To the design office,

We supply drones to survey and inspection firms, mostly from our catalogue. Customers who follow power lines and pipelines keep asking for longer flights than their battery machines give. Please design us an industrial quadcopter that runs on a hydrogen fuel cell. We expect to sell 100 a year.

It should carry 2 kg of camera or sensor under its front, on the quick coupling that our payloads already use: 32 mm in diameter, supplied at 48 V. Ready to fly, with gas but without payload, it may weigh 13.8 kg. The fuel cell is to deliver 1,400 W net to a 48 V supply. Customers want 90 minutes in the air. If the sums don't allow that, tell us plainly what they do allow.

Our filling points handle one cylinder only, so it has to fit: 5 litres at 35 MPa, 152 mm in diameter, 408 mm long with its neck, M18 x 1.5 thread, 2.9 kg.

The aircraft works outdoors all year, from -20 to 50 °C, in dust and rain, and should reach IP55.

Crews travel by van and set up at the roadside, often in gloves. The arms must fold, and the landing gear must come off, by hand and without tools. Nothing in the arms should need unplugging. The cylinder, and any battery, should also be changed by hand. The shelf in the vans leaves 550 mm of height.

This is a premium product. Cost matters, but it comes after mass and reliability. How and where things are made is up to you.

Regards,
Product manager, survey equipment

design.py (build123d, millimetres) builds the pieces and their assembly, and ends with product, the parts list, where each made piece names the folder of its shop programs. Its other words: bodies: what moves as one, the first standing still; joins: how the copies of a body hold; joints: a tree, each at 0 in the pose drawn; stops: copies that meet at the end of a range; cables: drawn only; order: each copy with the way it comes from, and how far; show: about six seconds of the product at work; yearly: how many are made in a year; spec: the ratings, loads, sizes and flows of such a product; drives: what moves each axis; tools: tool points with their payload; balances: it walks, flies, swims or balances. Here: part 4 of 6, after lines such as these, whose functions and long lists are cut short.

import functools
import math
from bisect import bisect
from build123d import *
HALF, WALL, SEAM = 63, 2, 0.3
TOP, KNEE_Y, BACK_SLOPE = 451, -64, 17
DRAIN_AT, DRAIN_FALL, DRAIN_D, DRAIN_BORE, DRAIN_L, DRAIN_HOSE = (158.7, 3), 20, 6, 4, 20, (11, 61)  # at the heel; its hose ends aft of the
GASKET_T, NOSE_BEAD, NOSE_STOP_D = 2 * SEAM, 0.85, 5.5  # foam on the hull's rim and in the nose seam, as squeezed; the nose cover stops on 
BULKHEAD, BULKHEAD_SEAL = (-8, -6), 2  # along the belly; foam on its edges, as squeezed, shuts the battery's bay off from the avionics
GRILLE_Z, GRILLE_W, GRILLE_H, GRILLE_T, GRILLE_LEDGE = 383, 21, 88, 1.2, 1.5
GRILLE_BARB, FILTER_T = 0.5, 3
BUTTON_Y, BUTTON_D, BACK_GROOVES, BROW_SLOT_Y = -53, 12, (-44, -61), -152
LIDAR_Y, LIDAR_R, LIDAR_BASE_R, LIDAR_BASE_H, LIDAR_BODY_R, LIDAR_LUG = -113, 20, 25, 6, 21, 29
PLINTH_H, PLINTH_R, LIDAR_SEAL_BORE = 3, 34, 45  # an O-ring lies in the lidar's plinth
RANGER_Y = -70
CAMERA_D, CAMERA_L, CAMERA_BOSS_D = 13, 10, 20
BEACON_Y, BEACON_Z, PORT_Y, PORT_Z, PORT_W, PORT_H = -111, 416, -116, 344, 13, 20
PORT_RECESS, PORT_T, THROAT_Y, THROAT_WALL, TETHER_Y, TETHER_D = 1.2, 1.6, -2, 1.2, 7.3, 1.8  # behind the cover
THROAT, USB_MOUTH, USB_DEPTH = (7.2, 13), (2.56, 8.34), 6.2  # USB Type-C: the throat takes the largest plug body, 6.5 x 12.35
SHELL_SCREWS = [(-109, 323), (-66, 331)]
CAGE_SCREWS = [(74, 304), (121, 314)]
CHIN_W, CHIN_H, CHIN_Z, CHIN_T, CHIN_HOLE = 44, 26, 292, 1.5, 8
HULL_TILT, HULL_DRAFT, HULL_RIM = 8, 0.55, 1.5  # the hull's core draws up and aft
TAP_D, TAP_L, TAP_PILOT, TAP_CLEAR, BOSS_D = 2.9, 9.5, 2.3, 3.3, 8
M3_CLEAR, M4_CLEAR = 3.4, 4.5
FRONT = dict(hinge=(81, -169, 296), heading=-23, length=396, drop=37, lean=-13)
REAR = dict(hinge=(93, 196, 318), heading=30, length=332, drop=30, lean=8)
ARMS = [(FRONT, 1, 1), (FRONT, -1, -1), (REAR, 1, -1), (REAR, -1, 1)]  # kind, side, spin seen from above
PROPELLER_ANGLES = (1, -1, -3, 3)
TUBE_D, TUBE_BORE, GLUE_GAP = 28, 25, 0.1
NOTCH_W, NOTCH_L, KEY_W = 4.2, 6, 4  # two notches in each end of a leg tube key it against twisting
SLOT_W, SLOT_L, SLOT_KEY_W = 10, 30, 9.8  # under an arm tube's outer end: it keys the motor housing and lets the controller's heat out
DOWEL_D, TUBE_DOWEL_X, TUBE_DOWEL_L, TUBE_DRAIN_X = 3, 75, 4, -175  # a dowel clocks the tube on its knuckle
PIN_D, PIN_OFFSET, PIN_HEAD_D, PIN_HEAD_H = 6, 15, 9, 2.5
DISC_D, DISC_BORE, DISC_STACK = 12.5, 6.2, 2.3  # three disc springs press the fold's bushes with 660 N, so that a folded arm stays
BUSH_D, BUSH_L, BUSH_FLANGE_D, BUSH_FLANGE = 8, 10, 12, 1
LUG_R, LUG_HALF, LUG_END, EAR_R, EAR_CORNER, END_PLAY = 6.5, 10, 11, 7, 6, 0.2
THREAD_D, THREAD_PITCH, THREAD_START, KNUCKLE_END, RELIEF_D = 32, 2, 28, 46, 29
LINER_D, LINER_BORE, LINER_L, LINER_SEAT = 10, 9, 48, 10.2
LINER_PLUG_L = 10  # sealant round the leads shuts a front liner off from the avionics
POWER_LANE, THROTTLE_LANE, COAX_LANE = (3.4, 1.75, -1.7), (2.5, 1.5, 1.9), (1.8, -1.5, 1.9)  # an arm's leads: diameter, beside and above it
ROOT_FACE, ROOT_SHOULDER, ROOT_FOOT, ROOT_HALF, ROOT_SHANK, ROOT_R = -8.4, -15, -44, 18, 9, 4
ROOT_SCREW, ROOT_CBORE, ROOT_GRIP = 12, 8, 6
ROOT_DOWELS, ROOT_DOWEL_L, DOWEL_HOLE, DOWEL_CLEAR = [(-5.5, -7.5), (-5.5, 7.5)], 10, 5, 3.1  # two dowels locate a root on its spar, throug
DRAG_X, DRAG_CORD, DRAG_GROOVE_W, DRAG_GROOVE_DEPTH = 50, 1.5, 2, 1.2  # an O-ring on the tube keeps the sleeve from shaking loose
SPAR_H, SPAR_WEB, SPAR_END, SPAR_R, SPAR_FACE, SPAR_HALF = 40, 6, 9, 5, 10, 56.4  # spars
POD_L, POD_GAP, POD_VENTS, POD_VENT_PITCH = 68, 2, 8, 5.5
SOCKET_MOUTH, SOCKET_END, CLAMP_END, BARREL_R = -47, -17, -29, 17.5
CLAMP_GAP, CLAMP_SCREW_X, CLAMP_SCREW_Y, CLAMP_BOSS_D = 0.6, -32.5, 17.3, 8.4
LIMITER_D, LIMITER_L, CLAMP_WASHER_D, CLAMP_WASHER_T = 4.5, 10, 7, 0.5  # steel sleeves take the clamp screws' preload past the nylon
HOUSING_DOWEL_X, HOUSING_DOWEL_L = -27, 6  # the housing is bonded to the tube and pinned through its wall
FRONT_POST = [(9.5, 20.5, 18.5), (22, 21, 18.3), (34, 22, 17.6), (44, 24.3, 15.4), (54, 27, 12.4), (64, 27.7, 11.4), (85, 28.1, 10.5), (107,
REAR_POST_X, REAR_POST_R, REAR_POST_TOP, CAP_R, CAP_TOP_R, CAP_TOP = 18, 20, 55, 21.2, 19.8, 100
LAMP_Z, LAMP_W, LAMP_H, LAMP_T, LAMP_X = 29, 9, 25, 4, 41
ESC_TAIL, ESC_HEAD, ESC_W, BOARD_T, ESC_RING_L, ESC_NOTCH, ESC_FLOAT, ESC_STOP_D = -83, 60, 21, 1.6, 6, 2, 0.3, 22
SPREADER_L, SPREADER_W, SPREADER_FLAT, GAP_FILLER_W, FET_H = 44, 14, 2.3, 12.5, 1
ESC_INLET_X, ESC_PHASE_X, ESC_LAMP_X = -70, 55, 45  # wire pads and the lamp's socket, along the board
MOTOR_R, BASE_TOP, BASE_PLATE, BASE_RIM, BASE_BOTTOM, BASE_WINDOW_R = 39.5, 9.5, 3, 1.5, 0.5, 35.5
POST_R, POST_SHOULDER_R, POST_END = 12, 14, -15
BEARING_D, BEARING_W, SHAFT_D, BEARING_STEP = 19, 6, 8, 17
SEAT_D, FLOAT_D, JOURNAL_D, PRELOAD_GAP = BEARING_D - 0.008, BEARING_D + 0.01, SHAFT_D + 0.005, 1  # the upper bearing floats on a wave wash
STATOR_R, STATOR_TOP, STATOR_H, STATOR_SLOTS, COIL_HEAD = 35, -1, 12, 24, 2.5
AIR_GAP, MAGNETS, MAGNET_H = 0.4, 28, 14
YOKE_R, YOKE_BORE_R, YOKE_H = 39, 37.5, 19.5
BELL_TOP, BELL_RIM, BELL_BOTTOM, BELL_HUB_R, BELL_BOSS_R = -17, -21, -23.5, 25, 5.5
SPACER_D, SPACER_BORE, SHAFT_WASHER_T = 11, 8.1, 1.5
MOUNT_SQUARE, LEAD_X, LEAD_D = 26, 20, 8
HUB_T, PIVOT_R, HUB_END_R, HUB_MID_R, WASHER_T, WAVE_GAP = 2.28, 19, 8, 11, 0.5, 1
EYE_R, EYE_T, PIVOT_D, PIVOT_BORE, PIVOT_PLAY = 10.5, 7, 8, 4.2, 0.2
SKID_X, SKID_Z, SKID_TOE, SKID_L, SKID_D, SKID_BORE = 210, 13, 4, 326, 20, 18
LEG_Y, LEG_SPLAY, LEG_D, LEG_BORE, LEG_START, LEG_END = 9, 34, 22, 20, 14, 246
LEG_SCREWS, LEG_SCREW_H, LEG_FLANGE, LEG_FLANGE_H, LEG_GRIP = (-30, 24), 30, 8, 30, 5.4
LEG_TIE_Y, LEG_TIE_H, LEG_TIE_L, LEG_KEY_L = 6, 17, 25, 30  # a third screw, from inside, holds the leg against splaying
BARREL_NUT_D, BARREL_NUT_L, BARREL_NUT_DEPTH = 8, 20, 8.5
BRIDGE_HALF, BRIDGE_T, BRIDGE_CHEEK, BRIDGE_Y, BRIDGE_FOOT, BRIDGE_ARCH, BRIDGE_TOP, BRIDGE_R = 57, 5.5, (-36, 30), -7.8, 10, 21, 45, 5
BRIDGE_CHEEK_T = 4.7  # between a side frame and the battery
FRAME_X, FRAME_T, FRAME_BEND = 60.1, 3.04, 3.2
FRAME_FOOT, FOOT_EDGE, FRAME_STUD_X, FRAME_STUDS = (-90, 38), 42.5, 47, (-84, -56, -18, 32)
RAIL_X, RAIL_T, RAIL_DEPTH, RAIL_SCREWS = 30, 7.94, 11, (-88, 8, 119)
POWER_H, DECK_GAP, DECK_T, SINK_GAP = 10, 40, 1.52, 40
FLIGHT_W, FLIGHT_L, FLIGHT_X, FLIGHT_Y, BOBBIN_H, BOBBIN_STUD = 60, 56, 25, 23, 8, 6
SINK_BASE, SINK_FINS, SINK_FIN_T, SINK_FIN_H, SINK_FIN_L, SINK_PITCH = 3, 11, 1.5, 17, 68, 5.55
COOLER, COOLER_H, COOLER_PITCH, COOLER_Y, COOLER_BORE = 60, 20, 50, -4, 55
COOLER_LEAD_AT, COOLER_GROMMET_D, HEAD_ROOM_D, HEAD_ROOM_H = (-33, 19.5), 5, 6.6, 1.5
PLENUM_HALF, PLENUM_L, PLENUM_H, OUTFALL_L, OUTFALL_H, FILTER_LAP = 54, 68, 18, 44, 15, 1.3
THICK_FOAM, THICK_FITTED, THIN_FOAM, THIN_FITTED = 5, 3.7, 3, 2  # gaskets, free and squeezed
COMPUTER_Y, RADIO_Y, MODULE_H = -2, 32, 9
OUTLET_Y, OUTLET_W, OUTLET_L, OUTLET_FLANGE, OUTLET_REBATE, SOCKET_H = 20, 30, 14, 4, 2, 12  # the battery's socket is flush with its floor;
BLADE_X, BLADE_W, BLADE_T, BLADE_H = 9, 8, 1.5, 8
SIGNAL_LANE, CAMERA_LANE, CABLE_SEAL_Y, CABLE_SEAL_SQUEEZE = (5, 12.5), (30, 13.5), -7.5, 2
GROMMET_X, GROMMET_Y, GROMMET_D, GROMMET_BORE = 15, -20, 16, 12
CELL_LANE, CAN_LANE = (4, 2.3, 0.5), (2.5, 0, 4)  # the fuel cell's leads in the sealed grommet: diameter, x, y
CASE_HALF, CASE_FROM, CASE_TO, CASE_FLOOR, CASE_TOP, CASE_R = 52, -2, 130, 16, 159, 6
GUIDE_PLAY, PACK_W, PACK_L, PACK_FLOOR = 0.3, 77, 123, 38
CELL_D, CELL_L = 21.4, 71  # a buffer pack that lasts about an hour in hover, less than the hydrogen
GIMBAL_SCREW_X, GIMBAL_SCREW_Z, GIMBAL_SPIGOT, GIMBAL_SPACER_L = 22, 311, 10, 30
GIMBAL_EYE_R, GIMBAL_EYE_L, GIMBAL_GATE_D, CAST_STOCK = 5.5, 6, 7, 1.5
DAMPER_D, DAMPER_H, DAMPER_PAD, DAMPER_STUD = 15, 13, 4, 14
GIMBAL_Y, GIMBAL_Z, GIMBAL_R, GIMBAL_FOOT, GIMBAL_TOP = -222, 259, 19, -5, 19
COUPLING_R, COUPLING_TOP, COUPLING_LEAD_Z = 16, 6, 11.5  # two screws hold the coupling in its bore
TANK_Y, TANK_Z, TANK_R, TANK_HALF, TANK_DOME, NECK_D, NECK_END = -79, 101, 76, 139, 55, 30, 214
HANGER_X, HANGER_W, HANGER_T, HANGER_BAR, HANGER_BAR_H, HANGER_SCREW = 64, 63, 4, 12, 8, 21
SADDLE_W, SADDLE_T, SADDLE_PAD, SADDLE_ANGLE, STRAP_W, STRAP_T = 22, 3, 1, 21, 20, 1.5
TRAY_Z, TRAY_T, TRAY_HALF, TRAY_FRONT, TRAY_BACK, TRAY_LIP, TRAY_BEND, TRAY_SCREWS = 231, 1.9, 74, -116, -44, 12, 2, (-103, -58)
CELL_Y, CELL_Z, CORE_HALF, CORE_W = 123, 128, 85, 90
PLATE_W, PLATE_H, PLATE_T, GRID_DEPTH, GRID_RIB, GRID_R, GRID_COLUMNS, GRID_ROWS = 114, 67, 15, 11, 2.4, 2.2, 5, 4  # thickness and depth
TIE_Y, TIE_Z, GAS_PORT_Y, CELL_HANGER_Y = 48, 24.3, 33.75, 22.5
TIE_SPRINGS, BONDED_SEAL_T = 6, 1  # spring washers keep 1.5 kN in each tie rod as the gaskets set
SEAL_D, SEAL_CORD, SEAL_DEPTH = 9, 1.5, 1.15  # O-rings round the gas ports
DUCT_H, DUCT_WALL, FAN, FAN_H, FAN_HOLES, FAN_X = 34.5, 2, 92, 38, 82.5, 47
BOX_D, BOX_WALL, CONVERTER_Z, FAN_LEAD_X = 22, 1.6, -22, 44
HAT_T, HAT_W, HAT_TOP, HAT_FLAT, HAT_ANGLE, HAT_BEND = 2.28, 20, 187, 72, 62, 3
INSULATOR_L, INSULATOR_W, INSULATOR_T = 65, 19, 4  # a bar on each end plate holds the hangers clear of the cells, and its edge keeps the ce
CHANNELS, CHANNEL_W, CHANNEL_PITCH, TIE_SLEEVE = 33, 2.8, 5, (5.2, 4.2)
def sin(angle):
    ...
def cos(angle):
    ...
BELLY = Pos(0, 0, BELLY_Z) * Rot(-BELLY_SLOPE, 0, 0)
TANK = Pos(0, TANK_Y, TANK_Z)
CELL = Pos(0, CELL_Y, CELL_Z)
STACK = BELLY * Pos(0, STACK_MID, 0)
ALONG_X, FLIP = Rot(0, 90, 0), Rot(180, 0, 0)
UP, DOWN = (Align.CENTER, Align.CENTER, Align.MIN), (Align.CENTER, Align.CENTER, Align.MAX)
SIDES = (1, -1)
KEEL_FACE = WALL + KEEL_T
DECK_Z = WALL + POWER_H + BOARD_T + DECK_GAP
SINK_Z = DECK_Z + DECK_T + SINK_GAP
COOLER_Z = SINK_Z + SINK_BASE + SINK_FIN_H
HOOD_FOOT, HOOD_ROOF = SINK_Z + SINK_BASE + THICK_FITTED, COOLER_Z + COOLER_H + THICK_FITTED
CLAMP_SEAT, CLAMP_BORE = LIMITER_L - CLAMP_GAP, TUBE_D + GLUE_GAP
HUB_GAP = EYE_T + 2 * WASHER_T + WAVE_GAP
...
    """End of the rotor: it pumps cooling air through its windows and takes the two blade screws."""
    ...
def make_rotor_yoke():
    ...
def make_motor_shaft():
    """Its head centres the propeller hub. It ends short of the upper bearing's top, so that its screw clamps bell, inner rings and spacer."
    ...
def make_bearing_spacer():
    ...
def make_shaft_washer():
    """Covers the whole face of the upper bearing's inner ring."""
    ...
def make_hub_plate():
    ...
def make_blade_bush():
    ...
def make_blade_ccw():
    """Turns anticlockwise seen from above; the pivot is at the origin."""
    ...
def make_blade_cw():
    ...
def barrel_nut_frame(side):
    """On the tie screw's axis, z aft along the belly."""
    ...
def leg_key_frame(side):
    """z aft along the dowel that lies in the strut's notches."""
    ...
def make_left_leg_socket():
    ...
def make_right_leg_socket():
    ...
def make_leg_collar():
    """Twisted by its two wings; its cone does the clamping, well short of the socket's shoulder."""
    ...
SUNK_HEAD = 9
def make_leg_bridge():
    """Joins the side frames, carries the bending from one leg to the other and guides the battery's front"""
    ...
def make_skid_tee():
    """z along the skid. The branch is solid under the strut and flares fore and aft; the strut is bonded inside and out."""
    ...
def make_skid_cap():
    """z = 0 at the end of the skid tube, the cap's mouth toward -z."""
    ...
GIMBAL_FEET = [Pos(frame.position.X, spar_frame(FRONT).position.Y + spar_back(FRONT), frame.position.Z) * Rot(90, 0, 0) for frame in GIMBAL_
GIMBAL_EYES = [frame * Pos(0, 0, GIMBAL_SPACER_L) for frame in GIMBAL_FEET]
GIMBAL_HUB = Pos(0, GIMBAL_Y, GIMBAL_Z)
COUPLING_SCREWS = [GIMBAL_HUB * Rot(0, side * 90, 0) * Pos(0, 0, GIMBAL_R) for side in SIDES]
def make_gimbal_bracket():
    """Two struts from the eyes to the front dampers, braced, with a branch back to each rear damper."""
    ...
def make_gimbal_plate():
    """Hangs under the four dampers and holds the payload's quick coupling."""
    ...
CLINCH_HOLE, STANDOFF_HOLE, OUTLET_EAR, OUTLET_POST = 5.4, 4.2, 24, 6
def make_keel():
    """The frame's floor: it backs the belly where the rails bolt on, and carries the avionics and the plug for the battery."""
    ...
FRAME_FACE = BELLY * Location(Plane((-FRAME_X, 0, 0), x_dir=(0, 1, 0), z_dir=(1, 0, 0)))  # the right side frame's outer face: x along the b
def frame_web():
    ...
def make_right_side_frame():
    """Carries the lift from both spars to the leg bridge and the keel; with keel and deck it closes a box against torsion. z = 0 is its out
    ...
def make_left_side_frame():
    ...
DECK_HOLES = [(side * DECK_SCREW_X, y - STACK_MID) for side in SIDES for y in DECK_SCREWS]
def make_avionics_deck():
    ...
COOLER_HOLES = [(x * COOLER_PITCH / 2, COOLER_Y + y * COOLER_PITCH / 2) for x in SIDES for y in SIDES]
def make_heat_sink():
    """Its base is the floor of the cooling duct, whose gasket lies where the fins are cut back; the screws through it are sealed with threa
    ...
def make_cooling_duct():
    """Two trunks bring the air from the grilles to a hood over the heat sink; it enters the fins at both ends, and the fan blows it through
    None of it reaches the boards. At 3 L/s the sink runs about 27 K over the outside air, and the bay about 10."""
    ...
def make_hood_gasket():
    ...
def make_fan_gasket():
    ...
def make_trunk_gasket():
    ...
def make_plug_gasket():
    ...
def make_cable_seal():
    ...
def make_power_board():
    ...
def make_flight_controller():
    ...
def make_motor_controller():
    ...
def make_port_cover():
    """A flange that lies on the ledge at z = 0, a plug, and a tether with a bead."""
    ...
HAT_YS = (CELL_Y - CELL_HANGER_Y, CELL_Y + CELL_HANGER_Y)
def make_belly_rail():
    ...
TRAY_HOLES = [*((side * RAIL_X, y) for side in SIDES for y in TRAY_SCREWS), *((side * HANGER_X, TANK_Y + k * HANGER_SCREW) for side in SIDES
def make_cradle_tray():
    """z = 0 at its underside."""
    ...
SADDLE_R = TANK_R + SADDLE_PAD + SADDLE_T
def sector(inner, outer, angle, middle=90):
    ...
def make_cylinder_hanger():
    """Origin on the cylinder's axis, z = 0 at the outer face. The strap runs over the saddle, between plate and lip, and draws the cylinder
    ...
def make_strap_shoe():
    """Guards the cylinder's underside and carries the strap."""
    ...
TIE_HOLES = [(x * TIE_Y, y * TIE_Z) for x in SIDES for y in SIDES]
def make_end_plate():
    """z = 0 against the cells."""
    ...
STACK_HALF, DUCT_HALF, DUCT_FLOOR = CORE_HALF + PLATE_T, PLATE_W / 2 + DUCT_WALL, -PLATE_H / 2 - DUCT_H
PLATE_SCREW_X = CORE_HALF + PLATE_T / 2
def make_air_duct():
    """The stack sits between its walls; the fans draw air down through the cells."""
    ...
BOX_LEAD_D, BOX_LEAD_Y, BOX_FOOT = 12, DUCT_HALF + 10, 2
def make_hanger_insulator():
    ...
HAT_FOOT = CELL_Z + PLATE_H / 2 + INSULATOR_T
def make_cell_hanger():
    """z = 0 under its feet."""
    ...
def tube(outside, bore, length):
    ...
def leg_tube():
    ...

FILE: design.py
def arm_tube(kind):
    """Along x, which is 0 over the motor; with the slot, a drain and the dowels' holes."""
    with BuildPart() as part:
        add(ALONG_X * Pos(0, 0, KNUCKLE_END - kind["length"]) * tube(TUBE_D, TUBE_BORE, kind["length"] + SOCKET_END - KNUCKLE_END))
        add(block((SOCKET_END - SLOT_L, SOCKET_END), (-SLOT_W / 2, SLOT_W / 2), (-TUBE_D, 0)), mode=Mode.SUBTRACT)
        add([peg(Pos(x, 0, 0) * Rot(180 + turn, 0, 0), DOWEL_D, 0, TUBE_D) for x, turn in ((TUBE_DRAIN_X, 0), (HOUSING_DOWEL_X, 180), (TUBE_DOWEL_X - kind["length"], dowel_turn(kind)))], mode=Mode.SUBTRACT)
    return part.part


def dowel(d, length):
    return turned([(0, 0), (d / 2 - 0.3, 0), (d / 2, 0.3), (d / 2, length - 0.3), (d / 2 - 0.3, length), (0, length)])


def o_ring(bore, cord):
    return Solid.make_torus((bore + cord) / 2, cord / 2)


def keyed(shape, top, across_flats, depth):
    """With a hexagon socket."""
    with BuildPart() as part:
        add(shape)
        with BuildSketch(Plane.XY.offset(top)):
            RegularPolygon(across_flats / 2, 6, major_radius=False)
        extrude(amount=-depth, mode=Mode.SUBTRACT)
    return part.part


def shank(d, length):
    return [(0, -length), (0.39 * d, -length), (d / 2, 0.12 * d - length), (d / 2, 0)]


@functools.cache
def cap_screw(d, length):
    head, key = {3: (5.5, 2.5), 4: (7, 3)}[d]
    return keyed(turned([*shank(d, length), (head / 2, 0), (head / 2, 0.9 * d), (0.45 * head, d), (0, d)]), d, key, 0.55 * d)


@functools.cache
def button_screw(d, length):
    head, high = 1.9 * d, 0.55 * d
    return keyed(turned([*shank(d, length), (head / 2, 0), (head / 2, 0.15 * high), (0.43 * head, 0.5 * high), (0.32 * head, 0.82 * high), (0.21 * head, high), (0, high)]), high, {3: 2, 4: 2.5, 5: 3}[d], 0.6 * high)


@functools.cache
def tapping_screw():
    with BuildPart() as part:
        add(turned([(0, -TAP_L), (0.3, -TAP_L), (TAP_D / 2, 2.3 - TAP_L), (TAP_D / 2, 0), (2.75, 0), (2.75, 1.4), (1.8, 2.4), (0, 2.4)]))
        with Locations(Pos(0, 0, 2.4), Pos(0, 0, 2.4) * Rot(0, 0, 90)):
            Box(2.8, 0.7, 1.3, align=DOWN, mode=Mode.SUBTRACT)
    return part.part


def sunk_screw(length):
    """M4, countersunk."""
    cone = (SUNK_HEAD - 4) / 2
    return keyed(turned([*shank(4, length)[:3], (2, -cone), (SUNK_HEAD / 2, 0), (0, 0)]), 0, 2.5, 1.8)


def hexagon(across_flats, height, bore):
    with BuildPart() as part:
        with BuildSketch():
            RegularPolygon(across_flats / 2, 6, major_radius=False)
            Circle(bore / 2, mode=Mode.SUBTRACT)
        extrude(amount=height)
    return part.part


def lock_nut():
    """M3, with a nylon insert."""
    return hexagon(5.5, 2.4, 3) + turned([(1.5, 2.4), (2.6, 2.4), (2.2, 4), (1.5, 4)])


def module(width, length, y, holes):
    """Hangs under the heat sink, whose underside is z = 0."""
    return Pos(0, y, -MODULE_H) * slab(width, length, MODULE_H) - [peg(Pos(x, y, 0), M3_CLEAR, -MODULE_H, 0) for x, y in holes]


def gap_filler():
    depth = SPREADER_FLAT - BOARD_T / 2
    return slab(SPREADER_L - 2, GAP_FILLER_W, depth, 1) - block((-SPREADER_L, SPREADER_L / 4), (-ESC_W, ESC_W), (depth - FET_H, depth))


def cable_tie():
    """Round a controller's tail and its two power leads, ahead of their pads."""
    half = ESC_W / 2
    with BuildPart() as part:
        with BuildSketch(Plane.YZ.offset(ESC_INLET_X - 6)) as loop:
            inside = polygon([(-half, 2), (half, 2), (half, -1), (5, -4.3), (-5, -4.3), (-half, -1)])
            offset(inside, 0.9)
            add(inside, mode=Mode.SUBTRACT)
        extrude(loop.sketch, 2.5)
    return part.part


def pillar(height):
    """Male-female hexagon spacer, M3."""
    with BuildPart() as part:
        add(hexagon(5.5, height, 3))
        add([peg(Pos(), 3, -6, 0.1), peg(Pos(), 4, 0, height - 8)])
    return part.part


def grommet(bore, groove, panel):
    """z = 0 at one face of the panel."""
    rim = groove / 2 + 1.5
    return turned([(bore / 2, -1), (rim, -1), (rim, 0), (groove / 2, 0), (groove / 2, panel), (rim, panel), (rim, panel + 1), (bore / 2, panel + 1)])


def bobbin(d, height, stud):
    """Rubber mount, tapped M3 above, with an M3 stud below."""
    return turned([(0, -stud), (1.5, -stud), (1.5, 0), (d / 2, 0), (d / 2, height), (1.5, height), (1.5, height - 5), (0, height - 5)])


def damper():
    """Rubber ball mount, with an M3 stud above, tapped M3 below."""
    h = DAMPER_H / 2
    half = [(1.5, h), (5.5, h), (5.5, h - 1), (DAMPER_D / 2 - 0.6, h - 2.7), (DAMPER_D / 2, 1.5)]
    return turned([(0, h + DAMPER_STUD), (1.5, h + DAMPER_STUD), *half, *((r, -z) for r, z in half[::-1]), (1.5, 5.5 - h), (0, 5.5 - h)])


def stator():
    with BuildPart() as part:
        with BuildSketch(Plane.XY.offset(STATOR_TOP)):
            Circle(STATOR_R)
            Circle(POST_R + 0.02, mode=Mode.SUBTRACT)
            with PolarLocations(STATOR_R - 5, STATOR_SLOTS, 180 / STATOR_SLOTS):
                Rectangle(11, 1.4, mode=Mode.SUBTRACT)
            with Locations(*MOUNT_HOLES):
                Circle(3.5, mode=Mode.SUBTRACT)
        extrude(amount=-STATOR_H)
        with BuildSketch(Plane.XY.offset(STATOR_TOP + COIL_HEAD)):
            with PolarLocations(STATOR_R - 6, STATOR_SLOTS):
                Rectangle(8.5, 4.8)
        extrude(amount=-STATOR_H - 2 * COIL_HEAD)
    return part.part


def magnet_ring():
    bore = STATOR_R + AIR_GAP
    with BuildPart() as part:
        add(tube(2 * YOKE_BORE_R - 0.06, 2 * bore, MAGNET_H))
        with PolarLocations(bore, MAGNETS):
            Box(2.4, 1, MAGNET_H, align=UP, mode=Mode.SUBTRACT)
    return part.part


def camera():
    r = CAMERA_D / 2
    with BuildPart() as part:
        add(turned([(0, -CAMERA_L), (r - 1, -CAMERA_L), (r, 1 - CAMERA_L), (r, 0.6), (r - 1.2, 0.6), (r - 1.2, 0), (0, 0)]))
        add(Pos(0, 0, -3.5) * Solid.make_sphere(6, angle1=20))
    return part.part


def lidar_base():
    with BuildPart() as part:
        add(turned([(0, -20), (LIDAR_BODY_R, -20), (LIDAR_BODY_R, 0), (LIDAR_BASE_R + 2, 0), (LIDAR_BASE_R + 1, LIDAR_BASE_H - 3), (LIDAR_BASE_R - 3, LIDAR_BASE_H), (0, LIDAR_BASE_H)]))
        lugs = [LIDAR.inverse() * frame for frame in LIDAR_LUGS]
        add([peg(frame, BOSS_D, 0, 4) for frame in lugs])
        add([cut for frame in lugs for cut in (peg(frame, TAP_CLEAR, 0, 4), peg(frame, 6.2, 4, 12))], mode=Mode.SUBTRACT)
    return part.part


def lamp():
    with BuildPart() as part:
        with BuildSketch():
            SlotOverall(LAMP_H, LAMP_W)
        extrude(amount=LAMP_T)
        chamfer(part.faces().sort_by(Axis.Z)[-1].edges(), 0.8)
    return part.part


def fan(size, height, holes, bore):
    """Axial fan: two flanges, a barrel, and the hub with its blades."""
    with BuildPart() as part:
        with BuildSketch(Plane.XY, Plane.XY.offset(height - 0.1 * height)):
            RectangleRounded(size, size, 4)
        extrude(amount=0.1 * height)
        add(peg(Pos(), size - 1, 0, height))
        corners = [Pos(x * holes / 2, y * holes / 2, 0) for x in SIDES for y in SIDES]
        add([peg(corner, bore + 3, 0, height) for corner in corners])
        add([peg(Pos(), size - 4, 0, height), *(peg(corner, bore, 0, height) for corner in corners)], mode=Mode.SUBTRACT)
        add(peg(Pos(), 0.45 * size, 0, 0.9 * height))
        Box(size - 2, 0.04 * size, 0.08 * height, align=UP)
        with Locations(*[Rot(0, 0, 72 * k) * Pos(0.31 * size, 0, height / 2) * Rot(35, 0, 0) for k in range(5)]):
            Box(0.24 * size, min(0.3 * size, 0.9 * height), 1.2)
    return part.part


def cell_pack():
    """26 cells between two holders, under their protection board."""
    rise = CELL_D * cos(30) + 0.3
    spots = [((k - 2) * (CELL_D + 0.3) + (row % 2 - 0.5) * CELL_D / 2, CELL_D / 2 + 1 + row * rise) for row in range(6) for k in range(5) if row < 5 or k == 2]
    with BuildPart() as part:
        add([peg(Pos(0, y, z) * ALONG_X, CELL_D, -CELL_L / 2, CELL_L / 2) for y, z in spots])
        with Locations(*[(side * (PACK_W / 2 - 4), 0, 0) for side in SIDES]):
            Box(8, PACK_L, 118, align=UP)
        with Locations((0, 0, 0), (0, 0, 117)):
            Box(CELL_L, 110, 2, align=UP)
    return part.part


PLUG_TOP = CASE_FLOOR - THIN_FITTED


def battery_plug():
    """On the keel; z = 0 at the belly. Its blades are dead while the battery is out."""
    with BuildPart() as part:
        with Locations((0, 0, KEEL_FACE)):
            Box(OUTLET_W + 2 * OUTLET_FLANGE, OUTLET_L + 2 * OUTLET_FLANGE, PLUG_TOP - KEEL_FACE, align=UP)
        with Locations((0, 0, WALL + OUTLET_POST)):
            Box(2 * OUTLET_EAR + 8, 8, 3, align=UP)
        with Locations(*[(side * BLADE_X, 0, PLUG_TOP) for side in SIDES]):
            Box(BLADE_T, BLADE_W, CASE_FLOOR + BLADE_H - PLUG_TOP, align=UP)
        add([peg(Pos(side * OUTLET_EAR, 0, 0), M3_CLEAR, 0, PLUG_TOP) for side in SIDES], mode=Mode.SUBTRACT)
    return part.part


def battery_socket():
    """In the battery's floor, its contacts out of reach at the back of their slots."""
    with BuildPart() as part:
        Box(OUTLET_W, OUTLET_L, SOCKET_H, align=UP)
        Box(OUTLET_W + 2 * OUTLET_FLANGE, OUTLET_L + 2 * OUTLET_FLANGE, OUTLET_REBATE, align=UP)
        with Locations(*[(side * BLADE_X, 0, 0) for side in SIDES]):
            Box(BLADE_T, BLADE_W + 0.6, BLADE_H + 1, align=UP, mode=Mode.SUBTRACT)
            Box(BLADE_T + 1.5, BLADE_W + 2, 1, align=UP, mode=Mode.SUBTRACT)
    return part.part


def service_socket():
    with BuildPart() as part:
        add(slab(THROAT[0] - 2 * GLUE_GAP, THROAT[1] - 2 * GLUE_GAP, 8))
        with BuildSketch(Plane.XY.offset(8)) as mouth:
            SlotOverall(USB_MOUTH[1], USB_MOUTH[0], rotation=90)
            Rectangle(0.7, 6.7, mode=Mode.SUBTRACT)
        extrude(mouth.sketch, -USB_DEPTH, mode=Mode.SUBTRACT)
    return part.part


def bulkhead_seal():
    """Round the bulkhead's edge, against both side frames and the leg bridge."""
    top = 2 * BRIDGE_TOP + BRIDGE_HALF
    return BELLY * (block((-BRIDGE_HALF, BRIDGE_HALF), BULKHEAD, (BRIDGE_TOP, top)) - block((-BULKHEAD_HALF, BULKHEAD_HALF), BULKHEAD, (BULKHEAD_FOOT, top))) & below_seam(-GASKET_T)


def frame_sealant():
    """A bead between the left side frame and the hull, in line with the bulkhead."""
    bead = BELLY * block((BRIDGE_HALF, HALF), BULKHEAD, (BRIDGE_ARCH, 2 * BRIDGE_TOP + BRIDGE_HALF)) & hull_room() & below_seam(-GASKET_T)
    return bead - extrude(Plane(FRAME_FACE).offset(2 * FRAME_X) * frame_web(), -FRAME_T - 1)


def sealant_plug(bore, length, pair, *singles):
    """Fills a bore round a pair of power leads and the thin leads beside them."""
    with BuildPart() as part:
        with BuildSketch():
            Circle(bore / 2)
            for d, x, y in (pair, (pair[0], -pair[1], pair[2]), *singles):
                with Locations((x, y)):
                    Circle(d / 2, mode=Mode.SUBTRACT)
        extrude(amount=length)
    return part.part


NECK_THREAD, NECK_DEPTH = 18, 16  # M18 x 1.5


def cylinder():
    """Along x, the neck toward -x."""
    with BuildPart() as part:
        with BuildSketch() as half:
            Rectangle(2 * TANK_HALF, 2 * TANK_R)
            with Locations((TANK_HALF, 0), (-TANK_HALF, 0)):
                Ellipse(TANK_DOME, TANK_R)
            Rectangle(NECK_END, NECK_D, align=(Align.MAX, Align.CENTER))
            Rectangle(600, 200, align=(Align.CENTER, Align.MIN), mode=Mode.INTERSECT)
        revolve(half.sketch, Axis.X)
        add(peg(Pos(-NECK_END, 0, 0) * ALONG_X, NECK_THREAD, 0, NECK_DEPTH + 3), mode=Mode.SUBTRACT)
    return part.part


HOSE_X, HOSE_Y, RELIEF_Z = -18, 26, -47


def regulator():
    """On the neck's face: pressure sensor above, relief below, hose outlet behind, hand wheel in front, fill nipple at the end."""
    with BuildPart() as part:
        add(turned([(0, NECK_DEPTH), (NECK_THREAD / 2, NECK_DEPTH), (NECK_THREAD / 2, 0), (14, 0), (14, -42), (9, -44), (9, -52), (4, -52), (4, -68), (2.5, -68), (2.5, -80), (0, -80)], Axis.X))
        add([peg(Pos(-34, 0, 0), 5, -28, 39), peg(Pos(HOSE_X, 0, 0), 12, 0, 39), peg(Pos(HOSE_X, 0, 0), 8, RELIEF_Z, 0), peg(Pos(HOSE_X, 0, 0), 13, RELIEF_Z, RELIEF_Z + 16)])
        add(peg(Pos(HOSE_X, 0, 0) * Rot(-90, 0, 0), 11, 0, HOSE_Y))
        wheel = Pos(-28, 0, 0) * Rot(90, 0, 0)
        add([peg(wheel, 8, 0, 22), peg(wheel, 19, 20, 26)])
    return part.part


def strap():
    """Webbing round the cylinder, the hanger's saddle and the shoe, with its buckle."""
    lead = math.degrees(math.acos(TANK_R / SADDLE_R))

    def loop(grow):
        polar = lambda r, a: (r * cos(a), r * sin(a))
        edges = []
        for middle in (90, 270):
            a, b = middle + SADDLE_ANGLE, middle + 180 - SADDLE_ANGLE
            for centre, start, end, radius in (((0, 0), middle - SADDLE_ANGLE, a, SADDLE_R + grow), (polar(SADDLE_R, a), a, a + lead, grow), ((0, 0), a + lead, b - lead, TANK_R + grow), (polar(SADDLE_R, b), b - lead, b, grow)):
                if radius:
                    edges.append(Edge.make_circle(radius, Plane((*centre, 0)), start, end))
            for corner, touch in ((a, a + lead), (b, b - lead)):
                edges.append(Edge.make_line(Vector(polar(SADDLE_R, corner)) + Vector(polar(grow, touch)), polar(TANK_R + grow, touch)))
        return Face(Wire.combine(edges)[0])

    with BuildPart() as part:
        with BuildSketch() as band:
            add(loop(STRAP_T))
            add(loop(0), mode=Mode.SUBTRACT)
        extrude(band.sketch, STRAP_W, dir=(0, 0, 1))
        with Locations(Rot(0, 0, -55) * Pos(TANK_R + 1, 0, 0)):
            Box(7, 16, STRAP_W, align=(Align.MIN, Align.CENTER, Align.MIN))
    return part.part


def cell_core():
    with BuildPart() as part:
        Box(2 * CORE_HALF, CORE_W, PLATE_H)
        with GridLocations(CHANNEL_PITCH, 0, CHANNELS, 1):
            Box(CHANNEL_W, CORE_W - 10, PLATE_H, mode=Mode.SUBTRACT)
    return part.part


CONVERTER_TAP = 6


def converter():
    """Its fins stand upright in the air that the fans draw through the box."""
    with BuildPart() as part:
        add(slab(160, 70, 19))
        with Locations(*[(side * x, 0, 19) for side in SIDES for x in range(20, 78, 4)]):
            Box(2.6, 70, 5, align=DOWN, mode=Mode.SUBTRACT)
        add([peg(Pos(x, y, 0), 3, 0, CONVERTER_TAP) for x, y in CONVERTER_HOLES], mode=Mode.SUBTRACT)
    return part.part


def gas_valve():
    return turned([(0, -6), (2.5, -6), (2.5, 0), (5, 0), (5, 4), (8, 4), (8, 30), (3, 30), (3, 38), (0, 38)])


def quick_coupling():
    r = COUPLING_R - 0.05
    with BuildPart() as part:
        add(turned([(0, COUPLING_LEAD_Z + 3), (COUPLING_R / 2, COUPLING_LEAD_Z + 3), (COUPLING_R / 2, COUPLING_TOP - 0.2), (r - 0.5, COUPLING_TOP - 0.2), (r, COUPLING_TOP - 0.7), (r, GIMBAL_FOOT), (GIMBAL_R - 1, GIMBAL_FOOT), (GIMBAL_R - 1, -13), (GIMBAL_R - 6, -13), (GIMBAL_R - 6, -6), (0, -6)]))
        add([peg(Rot(0, side * 90, 0), 3, COUPLING_R - 7, COUPLING_R) for side in SIDES], mode=Mode.SUBTRACT)
    return part.part


# ======== Places
HINGES = [hinge_frame(*arm) for arm in ARMS]
TIPS = [tip_frame(*arm) for arm in ARMS]
MOTORS = [motor_frame(*arm) for arm in ARMS]
ROTORS = [motor * Rot(0, 0, angle) for motor, angle in zip(MOTORS, PROPELLER_ANGLES)]
PIVOTS = [rotor * Rot(0, 0, turn) * Pos(PIVOT_R, 0, BLADE_Z) for rotor in ROTORS for turn in (0, 180)]
PINS = [hinge * Pos(0, PIN_OFFSET, 0) for hinge in HINGES]

CONTROLLERS = [tip * Pos(SOCKET_END - ESC_FLOAT - ESC_RING_L + ESC_NOTCH - ESC_HEAD, 0, 0) for tip in TIPS]
MOUNTS = [motor * Pos(x, y, BASE_TOP) * FLIP for motor in MOTORS for x, y in MOUNT_HOLES]
LEGS, SKIDS = [leg_frame(side) for side in SIDES], [skid_frame(side) for side in SIDES]
STRUTS = [strut_frame(side) for side in SIDES]
SKID_SHIFT = -LEG_Y
SKID_ENDS = [skid * Pos(0, 0, SKID_SHIFT) * turn * Pos(0, 0, SKID_L / 2) for skid in SKIDS for turn in (Pos(), FLIP)]
HANGERS = [TANK * Pos(side * HANGER_X + HANGER_BAR / 2, 0, 0) * Rot(0, 0, -90) * Rot(90, 0, 0) for side in SIDES]
PLATES = [CELL * Pos(side * CORE_HALF, 0, 0) * Rot(0, 0, side * 90) * Rot(90, 0, 0) for side in SIDES]
DAMPER_PLACES = damper_frames()
FISHEYES = BROW_CAMERAS + HUMP_CAMERAS + CHIN_CAMERAS + TAIL_CAMERAS
HUB_BOTTOM = BELL_BOTTOM - HUB_GAP - 2 * HUB_T
HUB_SEATS = [pivot * Pos(0, 0, HUB_BOTTOM + HUB_T - BLADE_Z) for pivot in PIVOTS]
TIE_L = 2 * STACK_HALF
TUBE_LENGTHS = {name: kind["length"] + SOCKET_END - KNUCKLE_END for name, kind in (("Front", FRONT), ("Rear", REAR))}

PLACES = {
    "Root screw, thread lock": [hinge * Pos(ROOT_FOOT + ROOT_GRIP, 0, z) * ALONG_X for hinge in HINGES for z in (-ROOT_SCREW, ROOT_SCREW)],
    "Cable liner": [hinge * Pos(ROOT_FACE - LINER_L, 0, 0) * ALONG_X for hinge in HINGES],
    "Liner sealant": [arm_frame(FRONT, side) * Pos(ROOT_FACE - LINER_L + LINER_PLUG_L * (side < 0), 0, 0) * Rot(0, 0, side * 90) * Rot(90, 0, 0) for side in SIDES],
    "Hinge bush": [pin * turn * Pos(0, 0, LUG_HALF) for pin in PINS for turn in (Pos(), FLIP)],
    "Hinge pin": [pin * Pos(0, 0, PIN_SEAT) for pin in PINS],
    "Hinge springs": [pin * FLIP * Pos(0, 0, ROOT_HALF) for pin in PINS],
    "Pin washer": [pin * FLIP * Pos(0, 0, ROOT_HALF + DISC_STACK) for pin in PINS],
    "Pin screw, thread lock": [pin * FLIP * Pos(0, 0, ROOT_HALF + DISC_STACK + 0.8) for pin in PINS],
    "Root dowel": [hinge * Pos(ROOT_FOOT + DOWEL_HOLE - 1.5 - ROOT_DOWEL_L, y, z) * ALONG_X for hinge in HINGES for y, z in ROOT_DOWELS],
    "Tube dowel": [tube_dowel(*arm) * Pos(0, 0, -TUBE_DOWEL_L - 0.1) for arm in ARMS],
    "Drag ring": [hinge * Pos(DRAG_X, 0, 0) * ALONG_X for hinge in HINGES],
    "Board ring": [board * Rot(0, 0, turn) * Pos(end - ESC_NOTCH, 0, 0) * Rot(0, 0, 90) * Rot(90, 0, 0) for board in CONTROLLERS for turn, end in ((0, ESC_HEAD), (180, -ESC_TAIL))],
    "Housing dowel": [tip * HOUSING_DOWEL for tip in TIPS],
    "Clamp sleeve": [tip * frame * Pos(0, 0, -CLAMP_GAP) for tip in TIPS for frame in CLAMP_SCREWS],
    "Clamp washer": [tip * frame * Pos(0, 0, CLAMP_SEAT) for tip in TIPS for frame in CLAMP_SCREWS],
    "Clamp screw, thread lock": [tip * frame * Pos(0, 0, CLAMP_SEAT + CLAMP_WASHER_T) for tip in TIPS for frame in CLAMP_SCREWS],
    "Arm lamp": [motor * LAMP * Pos(0, 0, 1 - LAMP_T) for motor in MOTORS],
    "Motor screw, thread lock": [frame * Pos(0, 0, BASE_PLATE) for frame in MOUNTS],
    "Bearing": [motor * Pos(0, 0, z) for motor in MOTORS for z in (BASE_TOP - BEARING_W, POST_END)],
    "Hub plate": [rotor * Pos(0, 0, z) for rotor in ROTORS for z in (BELL_BOTTOM - HUB_T, HUB_BOTTOM)],
    "Friction washer": [pivot * Pos(0, 0, z) for pivot in PIVOTS for z in (EYE_T / 2, -EYE_T / 2 - WASHER_T)],
    "Blade screw, thread lock": [pivot * Pos(0, 0, HUB_BOTTOM - BLADE_Z) * FLIP for pivot in PIVOTS],
    "Shell screw": [*(frame * Pos(0, 0, 1) for frame in shell_screw_frames(SHELL_SCREWS + CAGE_SCREWS)), *(frame * Pos(0, 0, 2) for frame in nose_screw_frames()), *(frame * Pos(0, 0, 4) for frame in LIDAR_LUGS)],
    "Keel nut": [frame * FLIP * Pos(0, 0, KEEL_FACE) for frame in rail_screw_frames()],
    "Rail screw, thread lock": [frame * Pos(0, 0, RAIL_DEPTH) for frame in rail_screw_frames()],
    "Leg screw, thread lock": [frame * Pos(0, 0, LEG_GRIP) for frame in leg_screw_frames()],
    "Barrel nut": [barrel_nut_frame(side) for side in SIDES],
    "Frame stud": [BELLY * Pos(side * FRAME_STUD_X, y, WALL) for side in SIDES for y in FRAME_STUDS],
    "Frame nut": [BELLY * Pos(side * FRAME_STUD_X, y, KEEL_FACE + FRAME_T) for side in SIDES for y in FRAME_STUDS],
    "Deck nut": [STACK * Pos(x, y, DECK_Z - FRAME_T) * FLIP for x, y in DECK_HOLES],
    "Deck screw": [STACK * Pos(x, y, DECK_Z + DECK_T) for x, y in DECK_HOLES],
    "Leg tie screw, thread lock": [frame * FLIP * Pos(0, 0, HALF - BRIDGE_HALF + BRIDGE_CHEEK_T) for frame in leg_tie_frames()],
    "Leg key": [leg_key_frame(side) for side in SIDES],
    "Gimbal spacer": GIMBAL_FEET,
    "Gimbal screw, thread lock": [frame * Pos(0, 0, GIMBAL_EYE_L) for frame in GIMBAL_EYES],
    "Coupling screw, thread lock": COUPLING_SCREWS,
    "Pillar": [STACK * Pos(x, y, z) for z in (DECK_Z - DECK_GAP, DECK_Z + DECK_T) for x, y in STACK_HOLES],
    "Board screw": [STACK * Pos(x, y, DECK_Z + DECK_T + BOBBIN_H + BOARD_T) for x, y in FLIGHT_HOLES],
    "Module screw": [STACK * Pos(x, y, SINK_Z - MODULE_H) * FLIP for x, y in COMPUTER_HOLES + RADIO_HOLES],
    "Converter screw": [CELL * CONVERTER * Pos(x, y, -BOX_WALL) * FLIP for x, y in CONVERTER_HOLES],
    "Small screw": [*(STACK * Pos(x, y, SINK_Z + SINK_BASE) for x, y in STACK_HOLES), *(BELLY * Pos(side * OUTLET_EAR, OUTLET_Y, WALL + OUTLET_POST + 3) for side in SIDES),
                    *(frame * FLIP * Pos(0, 0, DAMPER_H / 2 + DAMPER_PAD) for frame in damper_frames()),
                    *(CELL * Pos(side * PLATE_SCREW_X, -DUCT_HALF, 0) * Rot(90, 0, 0) for side in SIDES)],
    "Hanger screw, thread lock": [Pos(side * PLATE_SCREW_X, y, HAT_FOOT + HAT_T) for y in HAT_YS for side in SIDES],
    "Damper nut": [*(frame * Pos(0, 0, DAMPER_H / 2 + DAMPER_PAD) for frame in DAMPER_PLACES), *(STACK * Pos(x, y, DECK_Z) * FLIP for x, y in FLIGHT_HOLES)],
    "Box screw": [CELL * Pos(side * PLATE_SCREW_X, DUCT_HALF + BOX_FOOT, 0) * Rot(-90, 0, 0) for side in SIDES],
    "Cooler screw": [STACK * Pos(x, y, COOLER_Z + COOLER_H) for x, y in COOLER_HOLES],
    "Cradle screw, thread lock": [*(Pos(x, y, TRAY_Z) * FLIP for x, y in TRAY_HOLES[:4]), *(Pos(x, y, TRAY_Z + TRAY_T) for x, y in TRAY_HOLES[4:]),
                                  *(Pos(side * RAIL_X, y, HAT_TOP - HAT_T) * FLIP for y in HAT_YS for side in SIDES)],
    "Tie springs": [plate * Pos(x, y, PLATE_T - GRID_DEPTH) for plate in PLATES for x, y in TIE_HOLES],
    "Tie nut": [plate * Pos(x, y, PLATE_T - GRID_DEPTH + TIE_SPRINGS) for plate in PLATES for x, y in TIE_HOLES],
    "Fan insert": [CELL * Pos(x, y, DUCT_FLOOR) * FLIP for x, y in FAN_SCREWS],
    "Fan screw": [CELL * Pos(x, y, DUCT_FLOOR - FAN_H) * FLIP for x, y in FAN_SCREWS],
    "Port seal": [plate * Pos(side * GAS_PORT_Y, 0, SEAL_DEPTH / 2) for plate in PLATES for side in SIDES],
    "Bonded seal": [plate * Pos(side * GAS_PORT_Y, 0, PLATE_T) for plate in PLATES for side in SIDES],
    "Gas valve": [PLATES[1] * Pos(side * GAS_PORT_Y, 0, PLATE_T + BONDED_SEAL_T) for side in SIDES],
    "Port plug, thread lock": [PLATES[0] * Pos(side * GAS_PORT_Y, 0, PLATE_T + BONDED_SEAL_T) for side in SIDES],
    "Beacon": [side_frame(side, BEACON_Y, BEACON_Z, 1.2) for side in SIDES],
    "Port cover": [frame * Pos(0, 0, -PORT_RECESS) for frame in PORTS],
    "Service socket": [frame * Pos(0, THROAT_Y, -12) for frame in PORTS],
    "Exhaust filter": OUTFALLS,
    "Trunk gasket": [frame * Pos(0, 0, THIN_FITTED) * FLIP for frame in TRUNK_MOUTHS],
}
PACK = BELLY * Pos(0, (CASE_FROM + CASE_TO) / 2, PACK_FLOOR)


def copies(places, piece):
    return [place * piece for place in places]


if __name__ == "__main__":
    ccw, cw = make_blade_ccw(), make_blade_cw()
    assembly = Compound(children=[
        make_hull(),  # Hull-1
        make_tail_cage(),  # Tail cage-1
        make_upper_shell(),  # Upper shell-1
        make_nose_cover(),  # Nose cover-1
        *copies(grille_frames(), make_grille()),  # Grille
        *copies([frame * Pos(0, 0, -GRILLE_T - FILTER_T) for frame in grille_frames()], slab(GRILLE_W - 4, GRILLE_H - 6, FILTER_T)),  # Inlet filter
        *copies(PLACES["Exhaust filter"], slab(OUTFALL_L + 2 * FILTER_LAP, OUTFALL_H + 2 * FILTER_LAP, FILTER_T, 1)),  # Exhaust filter
        STACK * make_cooling_duct(),  # Cooling duct-1
        STACK * Pos(0, 0, HOOD_FOOT - THICK_FOAM) * make_hood_gasket(),  # Hood gasket-1
        STACK * Pos(0, COOLER_Y, HOOD_ROOF - THICK_FOAM) * make_fan_gasket(),  # Fan gasket-1
        *copies(PLACES["Trunk gasket"], make_trunk_gasket()),  # Trunk gasket
        nose_gasket(),  # Nose gasket-1
        bulkhead_seal(),  # Bulkhead seal-1
        frame_sealant(),  # Left sealant bead-1
        mirror(frame_sealant(), Plane.YZ),  # Right sealant bead-1
        BELLY * Pos(0, CABLE_SEAL_Y + THICK_FOAM, 0) * Rot(90, 0, 0) * make_cable_seal(),  # Cable seal-1
        ((skin() - skin(HULL_RIM)) & below_seam(-GASKET_T)) - below_seam(0),  # Rim gasket-1
        DRAIN * Pos(0, 0, DRAIN_HOSE[0]) * tube(DRAIN_D + 2, DRAIN_D - 0.5, DRAIN_HOSE[1] - DRAIN_HOSE[0]),  # Drain hose-1
        back_frame(BUTTON_Y) * turned([(0, -11), (BUTTON_D / 2, -11), (BUTTON_D / 2, 0), (BUTTON_D / 2 + 1, 0), (BUTTON_D / 2 + 0.5, 1), (BUTTON_D / 2 - 2, 1), (0, 0.5)]),  # Power button-1
        COMPASS * slab(16, 16, 4),  # Compass-1
        *copies(PLACES["Service socket"], service_socket()),  # Service socket
        *copies(PLACES["Port cover"], make_port_cover()),  # Port cover
        *copies(PLACES["Shell screw"], tapping_screw()),  # Shell screw
        LIDAR * Pos(0, 0, -SEAL_DEPTH / 2) * o_ring(LIDAR_SEAL_BORE, SEAL_CORD),  # Lidar seal-1
        LIDAR * lidar_base(),  # Lidar-1
        LIDAR * Pos(0, 0, LIDAR_BASE_H) * Solid.make_sphere(LIDAR_R, angle1=0),  # Lidar window-1
        *copies(FISHEYES, camera()),  # Fisheye camera
        PILOT_CAMERA * camera(),  # Pilot camera-1
        *copies(RADARS, slab(34, 34, 6)),  # Radar
        Pos(0, RANGER_Y, TOP - 8) * slab(28, 10, 8, 3),  # Upward ranger-1
        *copies(PLACES["Beacon"], turned([(0, -6), (3.5, -6), (3.5, 0), (2, 1.2), (0, 1.5)])),  # Beacon
        PORT_PANEL * slab(CHIN_W, CHIN_H, CHIN_T, 5),  # Payload port-1
        BELLY * make_keel(),  # Keel-1
        *copies(PLACES["Keel nut"], turned([(2, -0.9), (2.7, -0.9), (2.7, 0), (3.95, 0), (3.95, 2), (2, 2)])),  # Keel nut
        *copies(PLACES["Frame stud"], turned([(0, 10), (1.15, 10), (1.5, 9.64), (1.5, 0), (0, 0)])),  # Frame stud
        BELLY * Location(Plane((FRAME_X, 0, 0), x_dir=(0, -1, 0), z_dir=(-1, 0, 0))) * make_left_side_frame(),  # Left side frame-1
        FRAME_FACE * make_right_side_frame(),  # Right side frame-1
        *copies(PLACES["Frame nut"], lock_nut()),  # Frame nut
        *copies(PLACES["Deck nut"], turned([(1.5, -0.9), (2.1, -0.9), (2.1, 0), (3.15, 0), (3.15, 1.5), (1.5, 1.5)])),  # Deck nut
        *copies(PLACES["Deck screw"], button_screw(3, 8)),  # Deck screw
        *copies([STACK * Pos(x, y, WALL) for x, y in STACK_HOLES], tube(STANDOFF_HOLE, 3, POWER_H)),  # Board standoff
        *copies([BELLY * Pos(side * OUTLET_EAR, OUTLET_Y, WALL) for side in SIDES], tube(STANDOFF_HOLE, 3, OUTLET_POST)),  # Socket standoff
        BELLY * Pos(0, OUTLET_Y, 0) * battery_plug(),  # Battery plug-1
        BELLY * Pos(0, OUTLET_Y, PLUG_TOP) * make_plug_gasket(),  # Plug gasket-1
        GROMMET * grommet(GROMMET_BORE, GROMMET_D, WALL),  # Grommet-1
        GROMMET * Pos(0, 0, -1) * sealant_plug(GROMMET_BORE, WALL + 2, CELL_LANE, CAN_LANE),  # Grommet sealant-1
        spar_frame(FRONT) * make_front_spar(),  # Front spar-1
        spar_frame(FRONT) * web_holes(FRONT)[2] * FLIP * grommet(6, CHIN_HOLE, SPAR_WEB),  # Spar grommet-1
        spar_frame(REAR) * make_rear_spar(),  # Rear spar-1
        make_front_left_fairing(),  # Front left fairing-1
        make_front_right_fairing(),  # Front right fairing-1
        make_rear_left_fairing(),  # Rear left fairing-1
        make_rear_right_fairing(),  # Rear right fairing-1
        STACK * Pos(0, 0, WALL + POWER_H) * make_power_board(),  # Power board-1
        *copies(PLACES["Pillar"], pillar(DECK_GAP)),  # Pillar
        STACK * Pos(0, 0, DECK_Z) * make_avionics_deck(),  # Avionics deck-1
        *copies([STACK * Pos(x, y, DECK_Z + DECK_T) for x, y in FLIGHT_HOLES], bobbin(8, BOBBIN_H, BOBBIN_STUD)),  # Board damper
        STACK * Pos(0, 0, DECK_Z + DECK_T + BOBBIN_H) * make_flight_controller(),  # Flight controller-1
        *copies(PLACES["Board screw"], button_screw(3, 6)),  # Board screw
        STACK * Pos(0, 0, SINK_Z) * make_heat_sink(),  # Heat sink-1
        STACK * Pos(0, 0, SINK_Z) * module(70, 30, COMPUTER_Y, COMPUTER_HOLES),  # Vision computer-1
        STACK * Pos(0, 0, SINK_Z) * module(56, 17, RADIO_Y, RADIO_HOLES),  # Radio-1
        *copies(PLACES["Module screw"], button_screw(3, 12)),  # Module screw
        STACK * Pos(*COOLER_LEAD_AT, SINK_Z) * grommet(1.6, COOLER_GROMMET_D, SINK_BASE),  # Sink grommet-1
        STACK * Pos(0, COOLER_Y, COOLER_Z) * fan(COOLER, COOLER_H, COOLER_PITCH, M3_CLEAR),  # Cooling fan-1
        *copies(PLACES["Cooler screw"], cap_screw(3, 40)),  # Cooler screw
        *copies(PLACES["Small screw"], button_screw(3, 8)),  # Small screw
        BELLY * make_battery_case(),  # Battery case-1
        *copies(EJECTORS, make_eject_spring()),  # Eject spring
        make_battery_lid(),  # Battery lid-1
        make_battery_handle(),  # Battery handle-1
        *copies(handle_pin_frames(), peg(Pos(), 3, 0, 16)),  # Handle pin
        PACK * cell_pack(),  # Battery cells-1
        BELLY * Pos(0, OUTLET_Y, CASE_FLOOR) * battery_socket(),  # Battery socket-1
        *copies(HINGES, make_arm_root()),  # Arm root
        *copies(PLACES["Root screw, thread lock"], cap_screw(4, 16)),  # Root screw, thread lock
        *copies(PLACES["Root dowel"], dowel(DOWEL_D, ROOT_DOWEL_L)),  # Root dowel
        *copies(PLACES["Cable liner"], tube(LINER_D, LINER_BORE, LINER_L)),  # Cable liner
        *copies(PLACES["Liner sealant"], sealant_plug(LINER_BORE, LINER_PLUG_L, POWER_LANE, THROTTLE_LANE, COAX_LANE)),  # Liner sealant
        *copies(HINGES, make_arm_knuckle()),  # Arm knuckle
        *copies(PLACES["Hinge bush"], turned([(PIN_D / 2 + 0.01, 1 - BUSH_L), (BUSH_D / 2, 1 - BUSH_L), (BUSH_D / 2, 0), (BUSH_FLANGE_D / 2, 0), (BUSH_FLANGE_D / 2, BUSH_FLANGE), (PIN_D / 2 + 0.01, BUSH_FLANGE)])),  # Hinge bush
        *copies(PLACES["Hinge pin"], make_hinge_pin()),  # Hinge pin
        *copies(PLACES["Hinge springs"], tube(DISC_D, DISC_BORE, DISC_STACK)),  # Hinge springs
        *copies(PLACES["Pin washer"], tube(9, 4.3, 0.8)),  # Pin washer
        *copies(PLACES["Pin screw, thread lock"], button_screw(4, 8)),  # Pin screw, thread lock
        *copies(HINGES, make_lock_sleeve()),  # Lock sleeve
        *copies(PLACES["Drag ring"], o_ring(TUBE_D, DRAG_CORD)),  # Drag ring
        *copies(TIPS[:2], arm_tube(FRONT)),  # Front arm tube
        *copies(TIPS[2:], arm_tube(REAR)),  # Rear arm tube
        *copies(PLACES["Tube dowel"], dowel(DOWEL_D, TUBE_DOWEL_L)),  # Tube dowel
        *copies([tip * Pos(SOCKET_MOUTH - POD_GAP, 0, 0) for tip in TIPS[:2]], make_arm_pod()),  # Arm pod
        *copies([board * FLIP * Pos(0, 0, -BOARD_T / 2) for board in CONTROLLERS], make_motor_controller()),  # Motor controller
        *copies([tip * Pos(CLAMP_END - SPREADER_L / 2, 0, -SPREADER_FLAT) for tip in TIPS], gap_filler()),  # Gap filler
        *copies(TIPS, make_heat_spreader()),  # Heat spreader
        *copies(PLACES["Board ring"], make_board_ring()),  # Board ring

        *copies(CONTROLLERS, cable_tie()),  # Cable tie
        *copies(MOTORS[:2], make_front_motor_housing()),  # Front motor housing
        *copies(MOTORS[2:], make_rear_motor_housing()),  # Rear motor housing
        *copies([motor * Pos(FRONT_POST[-1][1] - 2.5, 0, ANTENNA_TOP - ANTENNA_L) for motor in MOTORS[:2]], peg(Pos(), ANTENNA_D, 0, ANTENNA_L)),  # Radio antenna
        *copies([motor * Pos(REAR_POST_X, 0, REAR_POST_TOP + 4) for motor in MOTORS[2:]], turned([(0, 0), (17, 0), (17, 3), (13, 3), (13, 35), (0, 35)])),  # Satellite antenna
        *copies([motor * Pos(REAR_POST_X, 0, REAR_POST_TOP) for motor in MOTORS[2:]], make_antenna_cap()),  # Antenna cap
        *copies(PLACES["Arm lamp"], lamp()),  # Arm lamp
        *copies(PLACES["Housing dowel"], dowel(DOWEL_D, HOUSING_DOWEL_L)),  # Housing dowel
        *copies(PLACES["Clamp sleeve"], tube(LIMITER_D, 3.2, LIMITER_L)),  # Clamp sleeve
        *copies(PLACES["Clamp washer"], tube(CLAMP_WASHER_D, 3.2, CLAMP_WASHER_T)),  # Clamp washer
        *copies(PLACES["Clamp screw, thread lock"], cap_screw(3, 16)),  # Clamp screw, thread lock
        *copies(TIPS, make_clamp_cap()),  # Clamp cap
        *copies(MOUNTS, turned([(1.5, 0), (2, 0), (2, -5), (1.5, -5)])),  # Motor insert
        *copies(MOTORS, make_motor_base()),  # Motor base
        *copies(PLACES["Motor screw, thread lock"], cap_screw(3, 8)),  # Motor screw, thread lock
        *copies([motor * Pos(LEAD_X, 0, BASE_TOP - BASE_PLATE) for motor in MOTORS], grommet(6, LEAD_D, BASE_PLATE)),  # Motor grommet
        *copies(MOTORS, stator()),  # Stator
        *copies(PLACES["Bearing"], tube(BEARING_D, 11.6, BEARING_W)),  # Bearing outer ring
        *copies(PLACES["Bearing"], tube(11.5, SHAFT_D, BEARING_W)),  # Bearing inner ring
        *copies([motor * Pos(0, 0, FLOAT_FLOOR) for motor in MOTORS], tube(BEARING_D - 0.2, BEARING_STEP - 1, PRELOAD_GAP)),  # Preload washer
        *copies(ROTORS, make_motor_bell()),  # Motor bell
        *copies(ROTORS, make_rotor_yoke()),  # Rotor yoke
        *copies([rotor * Pos(0, 0, -MAGNET_H) for rotor in ROTORS], magnet_ring()),  # Rotor magnets
        *copies(ROTORS, make_motor_shaft()),  # Motor shaft
        *copies([rotor * Pos(0, 0, POST_END + BEARING_W) for rotor in ROTORS], make_bearing_spacer()),  # Bearing spacer
        *copies([rotor * Pos(0, 0, BASE_TOP) for rotor in ROTORS], make_shaft_washer()),  # Shaft washer
        *copies([rotor * Pos(0, 0, BASE_TOP + SHAFT_WASHER_T) for rotor in ROTORS], button_screw(4, 10)),  # Shaft screw, thread lock
        *copies(PLACES["Hub plate"], make_hub_plate()),  # Hub plate
        *copies(HUB_SEATS, make_blade_bush()),  # Blade bush
        *copies(PLACES["Friction washer"], tube(2 * HUB_END_R, PIVOT_D + PIVOT_PLAY, WASHER_T)),  # Friction washer
        *copies(HUB_SEATS, tube(2 * HUB_END_R, PIVOT_D + 0.4, WAVE_GAP)),  # Wave spring
        *copies(PIVOTS[:2] + PIVOTS[6:], ccw),  # Blade CCW
        *copies(PIVOTS[2:6], cw),  # Blade CW
        *copies(PLACES["Blade screw, thread lock"], button_screw(4, 20)),  # Blade screw, thread lock
        BELLY * make_leg_bridge(),  # Leg bridge-1
        make_left_leg_socket(),  # Left leg socket-1
        make_right_leg_socket(),  # Right leg socket-1
        *copies(PLACES["Leg screw, thread lock"], button_screw(4, 16)),  # Leg screw, thread lock
        *copies(PLACES["Barrel nut"], peg(Pos(), BARREL_NUT_D, -BARREL_NUT_L / 2, BARREL_NUT_L / 2) - peg(ALONG_X, 4, -BARREL_NUT_D, BARREL_NUT_D)),  # Barrel nut
        *copies(STRUTS, make_leg_collar()),  # Leg collar
        *copies(PLACES["Leg tie screw, thread lock"], sunk_screw(LEG_TIE_L)),  # Leg tie screw, thread lock
        *copies(PLACES["Leg key"], dowel(KEY_W, LEG_KEY_L)),  # Leg key
        *copies([leg * Pos(0, 0, LEG_START) for leg in STRUTS], leg_tube()),  # Leg tube
        *copies(SKIDS, make_skid_tee()),  # Skid tee
        *copies([skid * Pos(0, 0, SKID_SHIFT - SKID_L / 2) for skid in SKIDS], tube(SKID_D, SKID_BORE, SKID_L)),  # Skid tube
        *copies(SKID_ENDS, make_skid_cap()),  # Skid cap
        make_gimbal_bracket(),  # Gimbal bracket-1
        *copies(GIMBAL_FEET, tube(GIMBAL_SPIGOT, 3.2, GIMBAL_SPACER_L)),  # Gimbal spacer
        *copies(PLACES["Gimbal screw, thread lock"], cap_screw(3, 40)),  # Gimbal screw, thread lock
        *copies(DAMPER_PLACES, damper()),  # Gimbal damper
        *copies(PLACES["Damper nut"], lock_nut()),  # Damper nut
        make_gimbal_plate(),  # Gimbal plate-1
        GIMBAL_HUB * quick_coupling(),  # Payload coupling-1
        *copies(COUPLING_SCREWS, button_screw(3, 8)),  # Coupling screw, thread lock
        *copies([Pos(side * RAIL_X, 0, 0) for side in SIDES], make_belly_rail()),  # Belly rail
        *copies(PLACES["Rail screw, thread lock"], button_screw(4, 18)),  # Rail screw, thread lock
        Pos(0, 0, TRAY_Z) * make_cradle_tray(),  # Cradle tray-1
        *copies(PLACES["Cradle screw, thread lock"], button_screw(4, 8)),  # Cradle screw, thread lock
        *copies(HANGERS, make_cylinder_hanger()),  # Cylinder hanger
        *copies(HANGERS, extrude(sector(TANK_R, TANK_R + SADDLE_PAD, SADDLE_ANGLE), HANGER_T + SADDLE_W)),  # Saddle pad
        *copies(HANGERS, make_strap_shoe()),  # Strap shoe
        *copies([hanger * Pos(0, 0, HANGER_T + 1) for hanger in HANGERS], strap()),  # Cylinder strap
        TANK * cylinder(),  # Hydrogen cylinder-1
        TANK * Pos(-NECK_END, 0, 0) * regulator(),  # Regulator-1
        *copies([Pos(0, y, HAT_FOOT) for y in HAT_YS], make_cell_hanger()),  # Cell hanger
        *copies([Pos(side * PLATE_SCREW_X, CELL_Y, HAT_FOOT - INSULATOR_T) for side in SIDES], make_hanger_insulator()),  # Hanger insulator
        *copies(PLACES["Hanger screw, thread lock"], button_screw(3, 12)),  # Hanger screw, thread lock
        CELL * cell_core(),  # Fuel cell core-1
        *copies(PLATES, make_end_plate()),  # End plate
        *copies(PLACES["Port seal"], o_ring(SEAL_D - 2 * SEAL_CORD, SEAL_CORD)),  # Port seal
        *copies([CELL * Pos(TIE_L / 2, y, z) * ALONG_X for y, z in TIE_HOLES], peg(Pos(), 4, -TIE_L, 0)),  # Tie rod
        *copies([CELL * Pos(0.5 - CORE_HALF, y, z) * ALONG_X for y, z in TIE_HOLES], tube(*TIE_SLEEVE, 2 * CORE_HALF - 1)),  # Tie sleeve
        *copies(PLACES["Tie springs"], tube(9, 4.3, TIE_SPRINGS)),  # Tie springs
        *copies(PLACES["Tie nut"], hexagon(7, 3.2, 4)),  # Tie nut
        *copies(PLACES["Bonded seal"], tube(9, 5.7, BONDED_SEAL_T)),  # Bonded seal
        *copies(PLACES["Gas valve"], gas_valve()),  # Gas valve
        *copies(PLACES["Port plug, thread lock"], button_screw(5, 8)),  # Port plug, thread lock
        CELL * make_air_duct(),  # Air duct-1
        *copies(PLACES["Fan insert"], turned([(2, 0), (2.5, 0), (2.5, -6), (2, -6)])),  # Fan insert
